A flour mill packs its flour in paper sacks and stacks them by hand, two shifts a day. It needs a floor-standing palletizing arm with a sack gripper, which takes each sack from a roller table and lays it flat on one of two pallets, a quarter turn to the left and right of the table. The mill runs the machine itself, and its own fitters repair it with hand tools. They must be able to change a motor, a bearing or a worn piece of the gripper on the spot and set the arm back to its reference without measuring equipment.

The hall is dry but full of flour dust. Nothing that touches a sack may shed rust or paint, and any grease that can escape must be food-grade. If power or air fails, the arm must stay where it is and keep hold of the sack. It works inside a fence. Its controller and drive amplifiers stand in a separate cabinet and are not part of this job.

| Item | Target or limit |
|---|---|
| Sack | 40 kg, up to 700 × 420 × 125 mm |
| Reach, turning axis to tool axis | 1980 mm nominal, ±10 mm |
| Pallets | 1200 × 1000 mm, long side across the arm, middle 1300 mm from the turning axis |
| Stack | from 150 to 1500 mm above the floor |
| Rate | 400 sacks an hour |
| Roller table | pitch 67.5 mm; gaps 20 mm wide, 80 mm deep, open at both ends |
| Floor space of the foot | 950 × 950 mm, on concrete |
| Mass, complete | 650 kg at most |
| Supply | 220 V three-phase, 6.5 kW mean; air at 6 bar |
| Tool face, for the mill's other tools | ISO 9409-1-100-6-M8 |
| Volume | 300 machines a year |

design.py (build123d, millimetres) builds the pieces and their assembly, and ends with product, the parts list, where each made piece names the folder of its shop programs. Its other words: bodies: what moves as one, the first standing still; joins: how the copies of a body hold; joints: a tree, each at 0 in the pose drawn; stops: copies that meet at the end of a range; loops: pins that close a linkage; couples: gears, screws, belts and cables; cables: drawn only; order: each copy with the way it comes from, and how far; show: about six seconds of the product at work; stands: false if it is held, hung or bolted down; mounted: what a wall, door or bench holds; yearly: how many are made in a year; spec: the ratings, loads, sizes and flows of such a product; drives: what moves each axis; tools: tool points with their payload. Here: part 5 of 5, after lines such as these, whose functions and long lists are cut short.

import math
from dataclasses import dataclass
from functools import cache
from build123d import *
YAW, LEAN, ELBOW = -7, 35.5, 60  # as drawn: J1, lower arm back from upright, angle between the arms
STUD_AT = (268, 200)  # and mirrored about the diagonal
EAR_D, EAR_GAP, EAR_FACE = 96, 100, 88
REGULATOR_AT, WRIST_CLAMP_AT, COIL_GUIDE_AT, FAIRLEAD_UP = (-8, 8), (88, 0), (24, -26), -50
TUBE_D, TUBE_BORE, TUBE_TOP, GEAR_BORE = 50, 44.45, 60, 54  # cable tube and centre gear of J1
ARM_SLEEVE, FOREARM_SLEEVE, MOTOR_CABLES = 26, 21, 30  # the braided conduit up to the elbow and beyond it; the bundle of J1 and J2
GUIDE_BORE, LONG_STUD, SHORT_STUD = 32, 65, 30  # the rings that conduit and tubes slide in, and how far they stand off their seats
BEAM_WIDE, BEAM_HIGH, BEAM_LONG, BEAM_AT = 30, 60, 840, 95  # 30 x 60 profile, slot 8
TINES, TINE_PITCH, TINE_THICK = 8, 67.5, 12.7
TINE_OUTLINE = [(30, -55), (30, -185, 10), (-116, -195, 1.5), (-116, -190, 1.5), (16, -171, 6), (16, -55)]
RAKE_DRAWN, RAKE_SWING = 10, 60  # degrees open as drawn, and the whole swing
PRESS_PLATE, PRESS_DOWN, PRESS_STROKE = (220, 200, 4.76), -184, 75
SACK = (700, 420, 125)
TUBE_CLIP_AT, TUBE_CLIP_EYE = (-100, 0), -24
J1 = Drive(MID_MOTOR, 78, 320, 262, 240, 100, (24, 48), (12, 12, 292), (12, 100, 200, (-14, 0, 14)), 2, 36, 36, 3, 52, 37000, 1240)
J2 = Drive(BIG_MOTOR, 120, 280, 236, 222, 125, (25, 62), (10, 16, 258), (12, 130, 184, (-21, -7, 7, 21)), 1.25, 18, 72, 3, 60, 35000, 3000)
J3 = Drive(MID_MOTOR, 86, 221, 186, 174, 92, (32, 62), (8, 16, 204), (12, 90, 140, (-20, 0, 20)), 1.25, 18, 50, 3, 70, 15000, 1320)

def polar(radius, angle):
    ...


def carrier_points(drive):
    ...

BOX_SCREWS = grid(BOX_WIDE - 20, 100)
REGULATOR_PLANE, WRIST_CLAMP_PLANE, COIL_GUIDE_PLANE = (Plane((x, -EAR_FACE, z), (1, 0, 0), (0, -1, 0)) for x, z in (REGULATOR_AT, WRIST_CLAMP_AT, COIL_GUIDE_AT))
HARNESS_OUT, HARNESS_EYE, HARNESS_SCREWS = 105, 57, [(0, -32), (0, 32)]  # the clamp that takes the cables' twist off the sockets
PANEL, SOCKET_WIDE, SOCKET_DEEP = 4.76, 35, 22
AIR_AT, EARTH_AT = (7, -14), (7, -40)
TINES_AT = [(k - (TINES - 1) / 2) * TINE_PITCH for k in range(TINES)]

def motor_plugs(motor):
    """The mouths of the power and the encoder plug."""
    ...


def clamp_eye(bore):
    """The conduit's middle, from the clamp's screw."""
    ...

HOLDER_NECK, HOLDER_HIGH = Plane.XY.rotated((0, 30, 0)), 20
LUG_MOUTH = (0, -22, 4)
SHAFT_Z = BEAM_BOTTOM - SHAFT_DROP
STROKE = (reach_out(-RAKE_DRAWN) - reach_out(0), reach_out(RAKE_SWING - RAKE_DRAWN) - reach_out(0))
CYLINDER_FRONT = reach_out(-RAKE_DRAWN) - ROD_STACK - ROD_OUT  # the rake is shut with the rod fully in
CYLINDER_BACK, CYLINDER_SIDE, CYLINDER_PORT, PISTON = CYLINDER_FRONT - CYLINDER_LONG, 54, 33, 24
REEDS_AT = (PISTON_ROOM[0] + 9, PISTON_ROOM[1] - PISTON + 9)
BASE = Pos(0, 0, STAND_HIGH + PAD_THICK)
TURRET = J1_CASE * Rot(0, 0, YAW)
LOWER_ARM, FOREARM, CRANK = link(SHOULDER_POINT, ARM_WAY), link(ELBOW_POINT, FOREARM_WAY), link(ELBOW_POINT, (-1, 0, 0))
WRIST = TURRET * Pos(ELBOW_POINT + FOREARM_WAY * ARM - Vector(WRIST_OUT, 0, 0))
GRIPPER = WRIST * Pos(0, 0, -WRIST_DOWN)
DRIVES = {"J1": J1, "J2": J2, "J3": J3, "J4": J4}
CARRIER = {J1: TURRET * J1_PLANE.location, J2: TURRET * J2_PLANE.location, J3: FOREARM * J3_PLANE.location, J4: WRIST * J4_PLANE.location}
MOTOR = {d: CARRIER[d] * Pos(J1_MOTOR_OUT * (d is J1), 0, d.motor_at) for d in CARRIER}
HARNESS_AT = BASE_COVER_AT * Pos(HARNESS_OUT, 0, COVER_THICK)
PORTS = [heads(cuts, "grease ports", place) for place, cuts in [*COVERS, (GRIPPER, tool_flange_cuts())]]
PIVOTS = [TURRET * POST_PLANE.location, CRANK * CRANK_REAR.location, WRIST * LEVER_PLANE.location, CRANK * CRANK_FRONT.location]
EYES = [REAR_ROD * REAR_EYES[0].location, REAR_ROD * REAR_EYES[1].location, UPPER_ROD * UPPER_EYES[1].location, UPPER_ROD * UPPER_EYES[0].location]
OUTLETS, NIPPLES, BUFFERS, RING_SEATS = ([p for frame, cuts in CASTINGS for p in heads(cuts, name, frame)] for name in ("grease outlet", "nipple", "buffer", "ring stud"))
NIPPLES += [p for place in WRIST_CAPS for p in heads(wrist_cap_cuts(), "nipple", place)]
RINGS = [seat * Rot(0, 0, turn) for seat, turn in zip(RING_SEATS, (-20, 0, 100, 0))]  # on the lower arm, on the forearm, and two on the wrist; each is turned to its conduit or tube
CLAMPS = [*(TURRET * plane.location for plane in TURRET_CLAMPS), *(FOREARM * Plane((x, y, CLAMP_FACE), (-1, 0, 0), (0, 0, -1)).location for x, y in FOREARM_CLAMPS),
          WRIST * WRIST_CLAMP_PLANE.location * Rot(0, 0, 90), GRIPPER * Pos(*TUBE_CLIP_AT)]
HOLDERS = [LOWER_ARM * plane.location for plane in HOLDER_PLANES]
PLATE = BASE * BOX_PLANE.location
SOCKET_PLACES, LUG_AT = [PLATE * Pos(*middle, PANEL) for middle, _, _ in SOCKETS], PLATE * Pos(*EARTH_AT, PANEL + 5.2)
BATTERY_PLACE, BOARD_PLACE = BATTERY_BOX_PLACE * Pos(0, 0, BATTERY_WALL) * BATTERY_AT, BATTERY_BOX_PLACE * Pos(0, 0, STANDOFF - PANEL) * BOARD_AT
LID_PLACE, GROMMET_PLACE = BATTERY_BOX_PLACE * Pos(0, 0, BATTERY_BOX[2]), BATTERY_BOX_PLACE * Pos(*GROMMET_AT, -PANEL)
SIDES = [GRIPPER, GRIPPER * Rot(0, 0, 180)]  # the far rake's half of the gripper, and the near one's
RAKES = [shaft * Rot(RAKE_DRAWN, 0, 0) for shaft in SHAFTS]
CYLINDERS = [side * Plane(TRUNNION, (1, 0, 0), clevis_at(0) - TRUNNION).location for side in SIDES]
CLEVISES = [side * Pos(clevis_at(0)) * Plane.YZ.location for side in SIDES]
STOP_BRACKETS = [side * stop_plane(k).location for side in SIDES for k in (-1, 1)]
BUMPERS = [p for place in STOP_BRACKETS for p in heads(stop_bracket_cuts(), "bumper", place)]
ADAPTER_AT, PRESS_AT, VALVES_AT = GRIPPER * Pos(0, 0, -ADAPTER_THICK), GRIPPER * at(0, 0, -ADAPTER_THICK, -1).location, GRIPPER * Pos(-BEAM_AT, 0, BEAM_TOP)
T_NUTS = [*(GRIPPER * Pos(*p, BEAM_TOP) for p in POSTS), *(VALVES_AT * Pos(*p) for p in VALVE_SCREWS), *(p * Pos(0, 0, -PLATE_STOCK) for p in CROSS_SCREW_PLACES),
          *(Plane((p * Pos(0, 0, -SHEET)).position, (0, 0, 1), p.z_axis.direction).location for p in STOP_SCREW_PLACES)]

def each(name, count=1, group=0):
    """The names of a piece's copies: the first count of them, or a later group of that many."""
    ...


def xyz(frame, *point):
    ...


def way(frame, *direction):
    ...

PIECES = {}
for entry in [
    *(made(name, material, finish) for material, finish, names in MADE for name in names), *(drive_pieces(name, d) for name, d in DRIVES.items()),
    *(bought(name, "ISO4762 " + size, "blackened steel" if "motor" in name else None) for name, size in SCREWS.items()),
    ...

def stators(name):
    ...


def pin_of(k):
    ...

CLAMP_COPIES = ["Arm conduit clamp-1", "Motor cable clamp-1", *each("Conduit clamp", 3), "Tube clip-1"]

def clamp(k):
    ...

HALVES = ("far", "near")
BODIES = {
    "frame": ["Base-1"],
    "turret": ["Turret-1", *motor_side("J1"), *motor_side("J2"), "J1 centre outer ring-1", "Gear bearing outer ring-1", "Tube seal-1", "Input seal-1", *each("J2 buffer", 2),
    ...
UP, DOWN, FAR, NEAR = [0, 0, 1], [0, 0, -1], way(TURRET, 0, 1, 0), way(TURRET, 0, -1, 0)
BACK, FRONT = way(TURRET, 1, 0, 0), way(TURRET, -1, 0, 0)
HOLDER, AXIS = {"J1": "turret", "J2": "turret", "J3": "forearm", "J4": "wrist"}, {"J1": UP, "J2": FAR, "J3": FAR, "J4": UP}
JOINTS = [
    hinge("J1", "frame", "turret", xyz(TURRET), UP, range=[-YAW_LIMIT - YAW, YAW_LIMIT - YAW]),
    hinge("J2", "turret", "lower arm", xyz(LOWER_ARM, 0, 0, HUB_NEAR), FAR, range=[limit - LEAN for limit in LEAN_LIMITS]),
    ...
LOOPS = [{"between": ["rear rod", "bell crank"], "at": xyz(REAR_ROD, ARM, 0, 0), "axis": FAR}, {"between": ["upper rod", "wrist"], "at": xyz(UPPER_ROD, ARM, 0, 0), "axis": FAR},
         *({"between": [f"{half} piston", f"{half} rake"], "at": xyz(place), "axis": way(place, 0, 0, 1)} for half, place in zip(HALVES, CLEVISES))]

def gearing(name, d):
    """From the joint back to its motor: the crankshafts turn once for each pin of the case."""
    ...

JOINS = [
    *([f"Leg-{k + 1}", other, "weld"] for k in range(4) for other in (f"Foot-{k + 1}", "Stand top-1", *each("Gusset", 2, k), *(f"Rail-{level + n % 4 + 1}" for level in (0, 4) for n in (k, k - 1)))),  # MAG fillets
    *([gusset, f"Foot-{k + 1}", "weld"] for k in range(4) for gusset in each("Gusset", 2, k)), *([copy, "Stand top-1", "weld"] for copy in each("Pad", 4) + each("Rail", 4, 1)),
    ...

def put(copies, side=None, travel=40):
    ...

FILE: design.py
def group(name, side, travel, *steps):
    """Built aside, then brought in."""
    return [{"group": name, "steps": list(steps)}, put("@" + name, side, travel)]


def against(side):
    return [-c for c in side]


def screw_in(copies, places):
    """Each along the axis of its own place."""
    return [put(copy, way(place, 0, 0, 1), 20) for copy, place in zip(copies, places)]


def fit_reducer(name, side, travel):
    """side: where it comes from."""
    d = DRIVES[name]
    unit = [f"{name} case-1", f"{name} carrier-1", *each(f"{name} main bearing", 2), *each(f"{name} disc", 2), *each(f"{name} crankshaft", d.cranks)]
    face = way(CARRIER[d], 0, 0, 1)
    return group(f"{name} reducer", side, travel, put(unit + ["J1 centre inner ring-1", "J1 centre outer ring-1"] * (d is J1)), put(f"{name} face O-ring-1", face, 10),
                 {"put": [f"{name} case O-ring-1"], "in_place": "opened"})


def fit_carrier_screws(name):
    return put(each(f"{name} carrier screw", len(carrier_points(DRIVES[name]))), way(CARRIER[DRIVES[name]], 0, 0, -1), 200)


def fit_motor(name):
    out = way(MOTOR[DRIVES[name]], 0, 0, 1)
    return [*group(f"{name} motor", out, 160, put([*stators(name), f"{name} motor rotor-1"]), put(f"{name} motor O-ring-1", against(out), 60), put(f"{name} pinion-1", against(out), 60),
                   put(f"{name} pinion screw-1", against(out), 110)), put(each(f"{name} motor screw", 4), out, 300)]


def fit_cover(k, name, o_ring_copy, side, *steps):
    return [*group(name, side, 200, put(name + "-1"), {"put": [o_ring_copy], "in_place": "opened"}, *steps), put(each("Cover screw", 8, k), side)]


def fit_bearing(k, side, name="Bearing"):
    return put([f"{name} cone-{k}", f"{name} cup-{k}"], side, 60)


def fill_eye(k):
    out = way(EYES[k], 0, 0, 1)
    inner_seal, outer_seal = each("Eye seal", 2, k)
    return [put(inner_seal, against(out), 20), fit_bearing(2 * k + 2, out), put(f"Cup spacer-{k + 1}", out), fit_bearing(2 * k + 1, out),
            *group(f"eye ring {k + 1}", out, 40, put(f"Eye ring-{k + 1}"), put(outer_seal, out)), put(each("Eye ring screw", 6, k), out), *screw_in([f"Pivot nipple-{k + 1}"], NIPPLES[k:])]


def fit_pivot(k):
    out = way(PIVOTS[k], 0, 0, 1)
    return [*group(f"pivot {k + 1}", out, 125, put(pin_of(k)), put(f"Pivot plate-{k + 1}", out), put(each("Pin screw", 7, k), out)), put(each("Boss screw", 6, k), out),
            put(f"Pivot shim-{k + 1}", against(out)), put(f"End plate-{k + 1}", against(out)), put(each("End plate screw", 3, k), against(out))]


def fit_rake_drive(k):
    """Cylinder, shaft and lever of one half."""
    right, left, n = way(SIDES[k], 1, 0, 0), way(SIDES[k], -1, 0, 0), k + 1
    return [*group(f"cylinder {n}", DOWN, 150, put([f"Rake cylinder-{n}", f"Rake cylinder rod-{n}"]), put(f"Trunnion block-{2 * k + 1}", left), put(f"Trunnion block-{2 * k + 2}", right),
                   put(f"Cross plate-{n}", DOWN), put(each("Trunnion screw", 4, k), DOWN)), put(each("Cross plate screw", 4, k), DOWN),
            *group(f"shaft {n}", DOWN, 150, put(f"Rake shaft-{n}"), put(f"Lever-{n}", left, 200), put(f"Locking bush-{3 * k + 1}", right, 200),
                   put([f"Pillow block-{2 * k + 1}", f"Pillow ring-{2 * k + 1}"], left, 120), put([f"Pillow block-{2 * k + 2}", f"Pillow ring-{2 * k + 2}"], right, 120),
                   put(each("Pillow set screw", 2, k), DOWN, 20)),
            put(each("Pillow washer", 4, k), DOWN), put(each("Pillow screw", 4, k), DOWN), put(f"Clevis pin-{n}", left, 34), put(f"Clevis clip-{n}", way(CLEVISES[k], -1, 0, 0), 20)]


def fit_rake(k):
    right, left, out = way(RAKES[k], 1, 0, 0), way(RAKES[k], -1, 0, 0), way(RAKES[k], 0, 1, 0)
    return [put(f"Swing arm-{2 * k + 1}", left), put(f"Swing arm-{2 * k + 2}", right), put(f"Locking bush-{3 * k + 2}", left), put(f"Locking bush-{3 * k + 3}", right),
            *group(f"rake {k + 1}", way(RAKES[k], 0, 0, -1), 120, put(each("Tine", TINES, k)), put(each("Rake rail", 2, k), out), put(each("Tine screw", 2 * TINES - 4, k), out)),
            put(each("Swing arm screw", 4, k), out)]


def fit_stop(k):
    side, down = way(STOP_BRACKETS[k], 0, 0, 1), way(BUMPERS[k], 0, 0, 1)
    return [put(f"Stop bracket-{k + 1}", side), put(each("Bracket screw", 2, k), side),
            *group(f"bumper {k + 1}", down, 30, put(f"Bumper-{k + 1}"), put(f"Bumper nut-{2 * k + 1}", against(down))), put(f"Bumper nut-{2 * k + 2}", against(down))]


OUT, IN = [1, 0, 0], [-1, 0, 0]
ORDER = [
    put(each("Foot", 4)), put(each("Leg", 4), UP), put(each("Gusset", 8), UP, 120), put(each("Rail", 4), UP, 400), put(each("Rail", 4, 1), UP, 80), put("Stand top-1", UP), put(each("Pad", 4), UP),
    put(each("Anchor", 4), UP, 60), put(each("Washer M16", 4, 2), UP, 60), put(each("Nut M16", 4, 2), UP, 60), put(each("Stud", 8), UP), put(["Base dowel-1", "Diamond pin-1"], UP),
    *group("turntable", UP, 100, put("Base-1"), *fit_reducer("J1", UP, 80), put(each("J1 case screw", 12), UP, 60),
           *group("stop pin", UP, 100, put("Stop pin-1"), put("J1 buffer-1", DOWN, 140)), put("Buffer screw-1", UP, 160),
           *group("centre gear", UP, 60, put("Centre gear-1"), put("Centre wheel-1", UP), put(["Gear bearing inner ring-1", "Gear bearing outer ring-1"], UP)),
           *group("turret", UP, 80, put("Turret-1"), put("Tube seal-1", DOWN, 70), *screw_in(each("Outlet plug", 2), OUTLETS), *screw_in(each("J2 buffer", 2), BUFFERS)), fit_carrier_screws("J1"),
           *fit_cover(0, "Base cover", "Base cover O-ring-1", DOWN, put("Cable tube-1", DOWN, 200), put(["Grease nipple-1", "Grease plug-1"], DOWN)),
           put("Tube bush-1", UP, 20), put("Tube bush-2", DOWN, 20), put("Harness clamp-1", DOWN), put(each("Harness clamp screw", 2), DOWN, 90)),
    put(each("Washer M16", 8), UP, 60), put(each("Nut M16", 8), UP, 60), put(CLAMP_COPIES[0], FAR, 80), put(CLAMP_COPIES[1], UP, 360), put(each("Clamp screw", 2), UP, 370), *fit_motor("J1"),
    *group("lower arm", FAR, 250, put("Lower arm-1"), *fit_reducer("J2", NEAR, 160), put(each("J2 case screw", 16), NEAR, 100), *fit_reducer("J3", NEAR, 120), put(each("J3 case screw", 16), NEAR, 80),
           *screw_in(["Stud clamp-1"], RINGS), *screw_in(each("Conduit holder", 2), HOLDERS), *(put(each("Holder screw", 2, k), way(place, 0, 0, 1), 20) for k, place in enumerate(HOLDERS))),
    fit_carrier_screws("J2"), put("Input seal-1", NEAR),
    *fit_cover(1, "Shoulder cover", "Shoulder cover O-ring-1", FAR, put(["Grease nipple-2", "Grease plug-2"], FAR)), *fit_motor("J2"),
    *group("forearm", NEAR, 160, put("Forearm-1"), put(each("J3 thread insert", 9), FAR, 60), put("Input seal-2", NEAR), *screw_in(["Outlet plug-3"], OUTLETS[2:]),
           *screw_in(each("J3 buffer", 4), BUFFERS[2:]), *screw_in(["Conduit guide-1"], RINGS[1:])), fit_carrier_screws("J3"),
    *fit_cover(2, "Crank axle", "Axle O-ring-1", FAR, put(each("Grease plug", 2, 1), FAR)), *fit_motor("J3"),
    *group("wrist", FRONT, 120, put("Wrist-1"), put("Wrist input seal-1", UP, 60), put(each("J4 thread insert", 6), DOWN, 70), *fit_reducer("J4", DOWN, 70), fit_carrier_screws("J4"),
           *screw_in(["Outlet plug-4"], OUTLETS[3:]),
           *group("flange", DOWN, 60, put("Tool flange-1"), put("Dowel-1", DOWN), *screw_in(each("Grease plug", 2, 2), PORTS[3])),
           put(each("J4 case screw", 8), DOWN, 60),
           put("Guard ring-1", DOWN, 60), put(each("Guard screw", 12), DOWN), *fit_motor("J4")),
    put("Wrist pin-1", FAR, 190), put("Wrist pin set screw-1", way(FOREARM, 0, -1, 0)),
    *(step for k, side in enumerate((NEAR, FAR)) for step in (put(f"Wrist seal-{k + 1}", side, 50), fit_bearing(9 + k, side), put(f"Wrist shim-{k + 1}", side), put(f"Wrist cap-{k + 1}", side),
                                                             put(each("Wrist cap screw", 6, k), side), put(f"Pivot nipple-{5 + k}", side))),
    *group("crank", FAR, 120, put("Bell crank-1"), put("Crank seal-1", NEAR, 20), fit_bearing(2, FAR, "Crank bearing"), put("Crank cup spacer-1", FAR), fit_bearing(1, FAR, "Crank bearing")),
    put("Crank shim-1", FAR), put("Crank plate-1", FAR), put(each("Crank plate screw", 3), FAR), put("Crank cap-1", FAR), put(each("Crank cap screw", 6), FAR), put("Grease nipple-3", FAR),
    *group("rear rod", FAR, 80, put("Rear rod-1"), *fill_eye(0), *fill_eye(1)), *fit_pivot(0), *fit_pivot(1),

    *group("upper rod", UP, 150, put("Upper rod-1"), *fill_eye(2), *fill_eye(3)), *fit_pivot(2), *fit_pivot(3),
    put([*each("Conduit clamp", 3), "Regulator-1"], NEAR), put(["Clamp screw-3", "Clamp screw-4", "Clamp screw-5", *each("Regulator screw", 2)], NEAR),
    *screw_in(each("Tube guide", 2), RINGS[2:]),
    *group("connectors", OUT, 60, put("Connector plate-1"), put(each("Standoff", 4), IN), put(["Power socket-1", "Signal socket-1"], OUT), put(each("Socket screw", 8), OUT),
           put("Air coupling-1", OUT), put(["Coupling nut-1", "Earth stud-1"], IN), put("Earth nut-1", OUT), put("Earth lug-1", OUT), put("Earth nut-2", OUT),
           put("Battery box-1", OUT), put(each("Battery box screw", 4), OUT), {"put": ["Grommet-1"], "in_place": "opened"},
           put(["Battery pack-1", "Battery board-1"], OUT), put(each("Battery screw", 2) + each("Board screw", 4), OUT)),
    put(each("Connector plate screw", len(BOX_SCREWS)), OUT), put("Battery box lid-1", OUT), put(each("Lid screw", 4), OUT),
    *group("gripper", DOWN, 60, put(each("Beam", 2)), put(each("T-nut", len(T_NUTS)) + each("Pillow T-nut", 8), FAR, BEAM_LONG), put(each("Beam cap", 2), FAR), put(each("Beam cap", 2, 1), NEAR),
           put("Valve block-1", UP), put(each("Valve screw", 2), UP), put(each("Post", 4), UP), put("Adapter-1", UP), put(each("Post screw", 4), UP, 90), put("Pilot ring-1", UP),
           *(put(copy, UP) for copy in clamp(5)),
           *fit_rake_drive(0), *fit_rake_drive(1),
           *(step for k in range(2) for step in group(f"guide {k + 1}", DOWN, 60, put(f"Guide-{k + 1}"), put(each("Guide bracket", 2, k), way(SIDES[k], 0, 1, 0), 60),
                                                      *(put(each(name, 4, k), way(SIDES[k], 0, 1, 0)) for name in ("Guide washer", "Guide screw")))),
           put(each("Slot washer", 8), DOWN), put(each("Slot screw", 8), DOWN), *(step for k in range(4) for step in fit_stop(k)), *fit_rake(0), *fit_rake(1)),
    put(each("Flange screw", 6), DOWN), put(["Hold-down cylinder-1", "Hold-down slide-1"], DOWN, 400), put(each("Hold-down screw", 4), DOWN, 170),
    put("Hold-down plate-1", DOWN, 200), put(each("Hold-down plate screw", 4), DOWN),
]


def laid(*stretches):
    """A run of (body, point). Each stretch is a body, a frame, and points in that frame."""
    return [(body, (frame * Pos(*p)).position) for body, frame, *points in stretches for p in points]


def headings(run):
    """At each point, along the circle through it and its neighbours."""
    steps = [b - a for (_, a), (_, b) in zip(run, run[1:])]
    return [(a / a.dot(a) + b / b.dot(b)).normalized() for a, b in zip(steps[:1] + steps, steps + steps[-1:])]


def beside(run, u, v):
    """The same run, so far off its middle line; u starts toward the robot's back."""
    side, moved = Vector(BACK), []
    for (body, point), heading in zip(run, headings(run)):
        side = (side - heading * side.dot(heading)).normalized()
        moved.append((body, point + side * u + heading.cross(side) * v))
    return moved


def cable(d, finish, run):
    return {"d": d, "finish": finish, "through": [[body, [round(c, 1) for c in point], [round(c, 3) for c in heading]] for (body, point), heading in zip(run, headings(run))]}


def plug(name, k, lead=20):
    """The last stretch to a motor's power (0) or encoder (1) plug."""
    x, y, z = motor_plugs(DRIVES[name].motor)[k]
    return HOLDER[name], MOTOR[DRIVES[name]], (x + lead, y, z - lead / 5), (x, y, z)


def from_socket(k, x, y):
    """The first stretch, from the back of the power (0) or the signal (1) socket."""
    return "frame", SOCKET_PLACES[k], (x, y, -SOCKET_DEEP), (x - 4, y - 2, -42)


def through_clamp(k, body, bore, sense=1):
    return body, CLAMPS[k], *((sense * x, *clamp_eye(bore)[1:]) for x in (-12, 12))


def through_holder(k, sense):
    return "lower arm", HOLDERS[k] * HOLDER_NECK.location, *((0, 0, z) for z in (-10, HOLDER_HIGH)[::sense])


def through_ring(k, body, reach, sense=1):
    return body, RINGS[k], *((sense * x, 0, reach) for x in (-12, 12))


SERVICE_LOOP = 85  # its radius: the connector plate comes out by 100 with its leads on


def up_the_tube(x, y):
    """Round the service loop on the base's floor, through the harness clamp, round a bend, and up the cable tube at x, y."""
    bend = HARNESS_EYE + y
    loop = [(14 + along, across - SERVICE_LOOP, bend) for across, along in (polar(SERVICE_LOOP - x, a) for a in (140, 95, 48))]
    quarter = [(HARNESS_EYE - HARNESS_OUT - along, -x, down) for along, down in (polar(bend, a) for a in (90, 60, 30, 0))]
    return (("frame", BASE, (186 + x, -92, 46 - y)), ("frame", HARNESS_AT, *loop, (14, -x, bend), (-14, -x, bend), *quarter),
            ("frame", TURRET, (x, y, -60)), ("turret", TURRET, (x, y, TUBE_TOP - 10), (x, y, TUBE_TOP + 12)))


ROOM, CONDUIT, TUBE, LEAD = Rot(0, 0, YAW), "#77747a rubber", "#e6e0d8 plastic", "black rubber"
REGULATOR_PLACE = WRIST * REGULATOR_PLANE.location
# The conduit is a braided sleeve, 60% full. It is held on the turret, three times on the lower arm, twice on the forearm and on the wrist, with a loop at each joint.
# At the elbow the stud clamp takes it inboard of the bell crank, and it slides in the forearm's guide, so that the loop over the motor takes up its slack.
OVER_THE_DISH = laid(("turret", ROOM, (-6, 14, 838), (-4, 48, 853), (-1, 84, 838), (2, 116, 813)))
TO_ELBOW = laid(through_clamp(0, "turret", ARM_SLEEVE, -1), ("turret", ROOM, (-14, 222, 795), (-62, 262, 775), (-130, 276, 760), (-200, 258, 776)),
                ("lower arm", ROOM, (-262, 214, 818), (-310, 170, 876), (-337, 134, 945)), through_holder(0, -1),
                ("lower arm", LOWER_ARM, (-10, -170, 94), (100, -158, 96), (250, -115, 85), (420, -90, 74), (510, -78, 76), (566, -75, 104)), through_holder(1, 1),
                ("lower arm", LOWER_ARM, (646, -84, 203), (692, -122, 203), (720, -168, 164), (745, -186, 108)), through_ring(0, "lower arm", LONG_STUD, -1),
                ("forearm", FOREARM, (208, 86, 64), (180, 142, 50), (128, 152, 32)), through_ring(1, "forearm", SHORT_STUD, -1),
                ("forearm", FOREARM, (10, 152, 16), (-16, 196, 8), (22, 236, -2), (86, 232, -14), (128, 192, -34), (146, 145, -52)))
TO_WRIST = laid(("forearm", ROOM, (225, -61, 1818)), through_clamp(2, "forearm", FOREARM_SLEEVE, -1), ("forearm", ROOM, (20, -64, 1758), (-136, -63, 1746), (-283, -64, 1760)),
                through_clamp(3, "forearm", FOREARM_SLEEVE, -1), ("forearm", ROOM, (-459, -108, 1736)), ("wrist", ROOM, (-498, -118, 1690), (-560, -122, 1682), (-610, -108, 1722)),
                through_clamp(4, "wrist", FOREARM_SLEEVE), ("wrist", ROOM, (-626, -104, 1846)))
TO_J3 = laid(("forearm", ROOM, (253, -63, 1816), (291, -74, 1790), (349, -84, 1792), (410, -104, 1790), (462, -150, 1784)))
# diameter, socket and place on it, place in the conduit up to the elbow and beyond it
ARM_LEADS = {"J3 power": (11, (0, -28, 0), (0, 7), (0, 3)), "J3 encoder": (6, (1, 22, 6), (8.5, 4), (0, -5.5)), "J4 power": (8, (0, -44, 0), (4.5, -2), (4.5, 2)),
             "J4 encoder": (6, (1, 2, -6), (3, -9), (3, -5)), "valves": (6, (1, -8, -6), (-3, -9), (-3, -5)), "switch": (4, (1, -18, -6), (-8.5, 3), (0, 7)), "air": (8, None, (-4.5, -2), (-4.5, 2))}


def arm_lead(name, *end):
    d, start, (u, v), beyond = ARM_LEADS[name]
    first, onward = OVER_THE_DISH + TO_ELBOW, TO_J3 if name.startswith("J3") else TO_WRIST
    source = from_socket(*start) if start else ("frame", PLATE, (*AIR_AT, PANEL - 18), (AIR_AT[0] - 14, AIR_AT[1] - 6, -38))
    run = laid(source, *up_the_tube(u - 7, v + 1)) + beside(first + onward, u, v)[:len(first)] + beside(first + onward, *beyond)[len(first):]
    return run + laid(*end)


# J1 and J2: through the clamp in the dish, out at its back, and up to their plugs
THROUGH_THE_DISH = laid(("turret", ROOM, (20, 12, 838), (54, 38, 850), (93, 43, 825)), through_clamp(1, "turret", MOTOR_CABLES, -1), ("turret", ROOM, (192, -8, 805)))
TO_MOTOR = {"J1": laid(("turret", ROOM, (220, -40, 804), (204, -100, 816), (170, -150, 868), (164, -160, 926))),
            "J2": laid(("turret", ROOM, (234, -62, 780), (190, -148, 732), (96, -218, 718), (-6, -268, 744), (-96, -310, 792)))}


def motor_lead(name, k, start, in_tube, in_clamp, lead):
    return laid(from_socket(k, *start), *up_the_tube(*in_tube)) + beside(THROUGH_THE_DISH + TO_MOTOR[name], *in_clamp) + laid(plug(name, k, lead))


# Tube and valve lead are one recoil hose, heat-set to three turns and an arch. Each turn hangs in the ring beside the regulator, and the arch ends in the
# fairlead on the wrist's skirt. A whole turn of J4 draws 500 mm through the fairlead and winds it round the flange; the hose gives 550, and springs back.
COIL_D, COIL_PITCH, COIL_TURNS = 94, 8, 3
COIL_MIDDLE = (COIL_GUIDE_AT[0] - COIL_D / 2 + 3, COIL_GUIDE_AT[1] - 24)
COIL = [(COIL_MIDDLE[0] + x, -EAR_FACE - LONG_STUD - COIL_PITCH * ((a - 30) / 360 - 2), COIL_MIDDLE[1] + z) for a in range(165, 360 * COIL_TURNS + 31, 45) for x, z in [polar(COIL_D / 2, a)]]
J4_LOOP = laid(("wrist", WRIST, *COIL, (12, -152, 44), (-12, -126, 104), (-62, -96, 112), (-118, -52, 68), (-143, -10, 4)), through_ring(3, "wrist", LONG_STUD, -1),
               ("gripper", CLAMPS[5], (TUBE_CLIP_EYE, 0, 8), (TUBE_CLIP_EYE, 0, -12)))
# Supply rails, all from the controller's cabinet, which is left out:
#   3 x 220 V from four servo drives, by the power socket: J1 18 A (51 A peak), J2 28 A (69 A peak) and J3 18 A (39 A peak) on its 70 A contacts, J4 4.5 A (14 A peak) on its 16 A contacts;
#     4, 6, 2.5 and 1 mm2 cores. The drives limit the current to the reducers' peak torque, and trip on overload
#   24 V 4 A from the brake relays: the four brakes, in the motors' power cables; the two-channel stop circuit cuts drives and brakes in the cabinet
#   5 V 1 A from the drives: the four encoders, by the signal socket and screened cables of their own; 3.6 V from the battery board keeps their counts
#   24 V 1 A from the I/O board: two valves, six reed switches and the pressure switch, by the signal socket and the arm's conduit
#   air at 6 bar: coupling, the arm's conduit, regulator, valves, cylinders
#   earth: from the power socket's contact to the plate, to each motor in its power cable, and from the plate's stud to the stand
# All leads are robot cable for 360 degrees of twist a metre, and lie loose over 550 mm between the harness clamp and the turret's two clamps.
CABLES = [
    cable(ARM_SLEEVE, CONDUIT, TO_ELBOW), *(cable(FOREARM_SLEEVE, CONDUIT, TO_ELBOW[-1:] + onward) for onward in (TO_WRIST, TO_J3)),
    cable(11, CONDUIT, arm_lead("J3 power", ("forearm", ROOM, (480, -188, 1772)), plug("J3", 0, 14))),
    cable(6, CONDUIT, arm_lead("J3 encoder", ("forearm", ROOM, (482, -220, 1776)), plug("J3", 1))),
    cable(8, CONDUIT, arm_lead("J4 power", ("wrist", ROOM, (-636, -104, 1874), (-668, -98, 1888)), plug("J4", 0))),
    cable(6, CONDUIT, arm_lead("J4 encoder", ("wrist", ROOM, (-634, -104, 1890), (-664, -98, 1916)), plug("J4", 1))),
    cable(4, LEAD, arm_lead("switch", ("wrist", REGULATOR_PLACE, (58, 68, 22), (36, 60, 26), (30, 16, 32), (16, 2, 32)))),
    cable(8, TUBE, arm_lead("air", ("wrist", REGULATOR_PLACE, (62, 82, 32), (38, 80, 52), (34, 46, 54), (42, 10, 32), (16, -8, 20)))),
    cable(8, TUBE, laid(("wrist", REGULATOR_PLACE, (-16, -6, 22), (-42, -14, 30))) + beside(J4_LOOP, 3, 0) + laid(("gripper", VALVES_AT, (-26, 0, 40)))),
    cable(6, TUBE, arm_lead("valves", ("wrist", REGULATOR_PLACE, (56, 76, 26), (20, 64, 36), (-28, 34, 38), (-56, -6, 38))) + beside(J4_LOOP, -4, 0) + laid(("gripper", VALVES_AT, (-33, 0, 40)))),
    cable(16, CONDUIT, motor_lead("J2", 0, (-8, 0), (8, -6.5), (0, -6), 32)), cable(6, CONDUIT, motor_lead("J2", 1, (12, -6), (0.5, -15.5), (10, 0), 36)),
    cable(12, CONDUIT, motor_lead("J1", 0, (12, 0), (10, 8.5), (0, 8), 16)), cable(6, CONDUIT, motor_lead("J1", 1, (12, 6), (1, 15), (-9, 5), 20)),
    # in the battery box: the cells; through its grommet, the encoders' back-up; outside, the earth lead to the stand
    *(cable(3, "red plastic", laid(("frame", BATTERY_PLACE, (-16, y, 9), (-26, y, 17)), ("frame", BOARD_PLACE, (x + 14, 16, 17), (x, 16, 8)))) for x, y in ((-8, 20), (8, 12))),
    cable(5, LEAD, laid(("frame", BOARD_PLACE, (0, -12, 8), (14, -8, 17)), ("frame", GROMMET_PLACE, (0, 0, 12), (0, 0, -4)), ("frame", PLATE, (52, 6, -22), (0, 2, -22)),
                        ("frame", SOCKET_PLACES[1], (40, 10, -36), (24, -6, -38), (22, -8, -SOCKET_DEEP)))),
    cable(6, CONDUIT, laid(("frame", LUG_AT, LUG_MOUTH, (-8, -34, 8)), ("frame", PLATE, (-40, -82, 20), (-120, -80, 22), (-168, -40, 22), (-186, -6, 6)), ("frame", BASE, (STUD_AT[0], -STUD_AT[1], 54)))),
    # from the valves to the cylinders' ports and reed switches; they lie lower than the adapter, and pass under the wrist's hoses and the forearm
    *(cable(6, TUBE, laid(("gripper", VALVES_AT, (-22, s * 35, 22 + 8 * k), (-24, s * 80, 28 + 8 * k)), ("gripper", GRIPPER, (-100, s * 140, -36 + 8 * k), (-66, s * 200, -26 + 8 * k)),
                          (f"{half} cylinder", cylinder, *[(-24 * s, CYLINDER_PORT + 5, 40)] * k, (-24 * s, CYLINDER_PORT + 1, z + 18), (-6 * s, CYLINDER_PORT, z + 3))))
      for half, s, cylinder in zip(HALVES, (1, -1), CYLINDERS) for k, z in enumerate((CYLINDER_FRONT - 13, CYLINDER_BACK + 13))),
    *(cable(3, LEAD, laid(("gripper", VALVES_AT, (-15, s * 35, 26 + 4 * k), (-17, s * 80, 30 + 4 * k)), ("gripper", GRIPPER, (-92, s * 140, -38 + 4 * k), (-36, s * 205, -22 + 4 * k)),
                          (f"{half} cylinder", cylinder, (13, 34 + 3 * k, CYLINDER_FRONT + 8), (13, 35, z + 40), (13, 28, z + 22))))
      for half, s, cylinder in zip(HALVES, (1, -1), CYLINDERS) for k, z in enumerate(REEDS_AT[::-1])),
    *(cable(d, finish, laid(("gripper", VALVES_AT, (12, y, 30)), ("gripper", GRIPPER, (-70, y, -48), (-68, y, 12 - z), (-57, y, -z))))
      for d, finish, y, z in ((4, TUBE, -6, 68), (4, TUBE, 6, 134), (3, LEAD, -18, 72), (3, LEAD, 18, 130))),
]

SHUT, OPEN = ({f"{half} stroke": end for half in HALVES} for end in STROKE)
product = {
    "name": "Four-axis sack palletizer, 40 kg, 1980 mm",
    "yearly": 300,
    "pieces": PIECES,
    "bodies": BODIES,
    "joins": JOINS,
    "joints": JOINTS,
    "loops": LOOPS,
    "couples": [couple for name, d in DRIVES.items() for couple in gearing(name, d)],
    "stops": [{"joint": joint, "at": end, "between": pair} for joint, ends, pair in (
        ("far stroke", STROKE, ["Rake cylinder rod-1", "Rake cylinder-1"]), ("near stroke", STROKE, ["Rake cylinder rod-2", "Rake cylinder-2"]),
        ("hold-down", (0, PRESS_STROKE), ["Hold-down slide-1", "Hold-down cylinder-1"])) for end in ends],
    # rated: the lesser of the reducer's rating and the motor's continuous torque x ratio x 0.8; peak: what the reducer bears in starts and stops; cylinders at 6 bar
    "drives": [*({"joint": name, "by": [f"{name} motor stator-1", f"{name} motor rotor-1"], "rated": rated, "peak": round(2.5 * DRIVES[name].rated), "speed": speed, "brake": True}
                 for name, rated, speed in (("J1", 1100, 140), ("J2", J2.rated, 105), ("J3", J3.rated, 105), ("J4", 150, 240))),
               *({"joint": f"{half} stroke", "by": [f"Rake cylinder-{k + 1}", f"Rake cylinder rod-{k + 1}"], "rated": 630, "peak": 630, "speed": 250} for k, half in enumerate(HALVES)),
               {"joint": "hold-down", "by": ["Hold-down cylinder-1", "Hold-down slide-1"], "rated": 225, "peak": 290, "speed": 200}],
    # The payload is the sack in the gripper. The flange carries both, 70 kg, and the drives are sized for that.
    "tools": [{"on": "Adapter-1", "at": xyz(GRIPPER, 0, 0, SHAFT_Z + TINE_OUTLINE[4][1] + SACK[2] / 2), "payload_kg": 40}],
    "cables": CABLES,
    "order": ORDER,
    # It works in a fenced cell, on sacks of up to 40 kg that lie between its guides, and speeds up sideways at 0.5 g at most with a sack.
    "show": [{"move": {"J2": -62, "J3": 8, **OPEN}, "seconds": 1.3}, {"move": {**SHUT, "hold-down": PRESS_STROKE}, "seconds": 0.5}, {"move": {"J1": 50, "J2": -30, "J3": 15, "J4": 40}, "seconds": 1.1},
             {"move": {"J1": 110, "J2": -85, "J3": 50, "J4": 90}, "seconds": 1.3}, {"move": {**OPEN, "hold-down": 0}, "seconds": 0.5},
             {"move": {"J1": 0, "J2": 0, "J3": 0, "J4": 0, "far stroke": 0, "near stroke": 0}, "seconds": 1.6}],
    "stands": False,
    "mounted": each("Foot", 4) + each("Anchor", 4),
    "spec": {"grams": 580000, "volts": 220, "watts": 6500,
             "loads": [{"on": "Tool flange-1", "newtons": 700, "way": DOWN}, {"on": "Tine-4", "newtons": 70, "way": DOWN, "at": xyz(RAKES[0], TINES_AT[3], -60, -184)}],
             "work": [{"drive": "far stroke", "by": "fluid", "out": "far rake", "travel": RAKE_SWING, "newtons": 33000, "rated": 630}]},
}
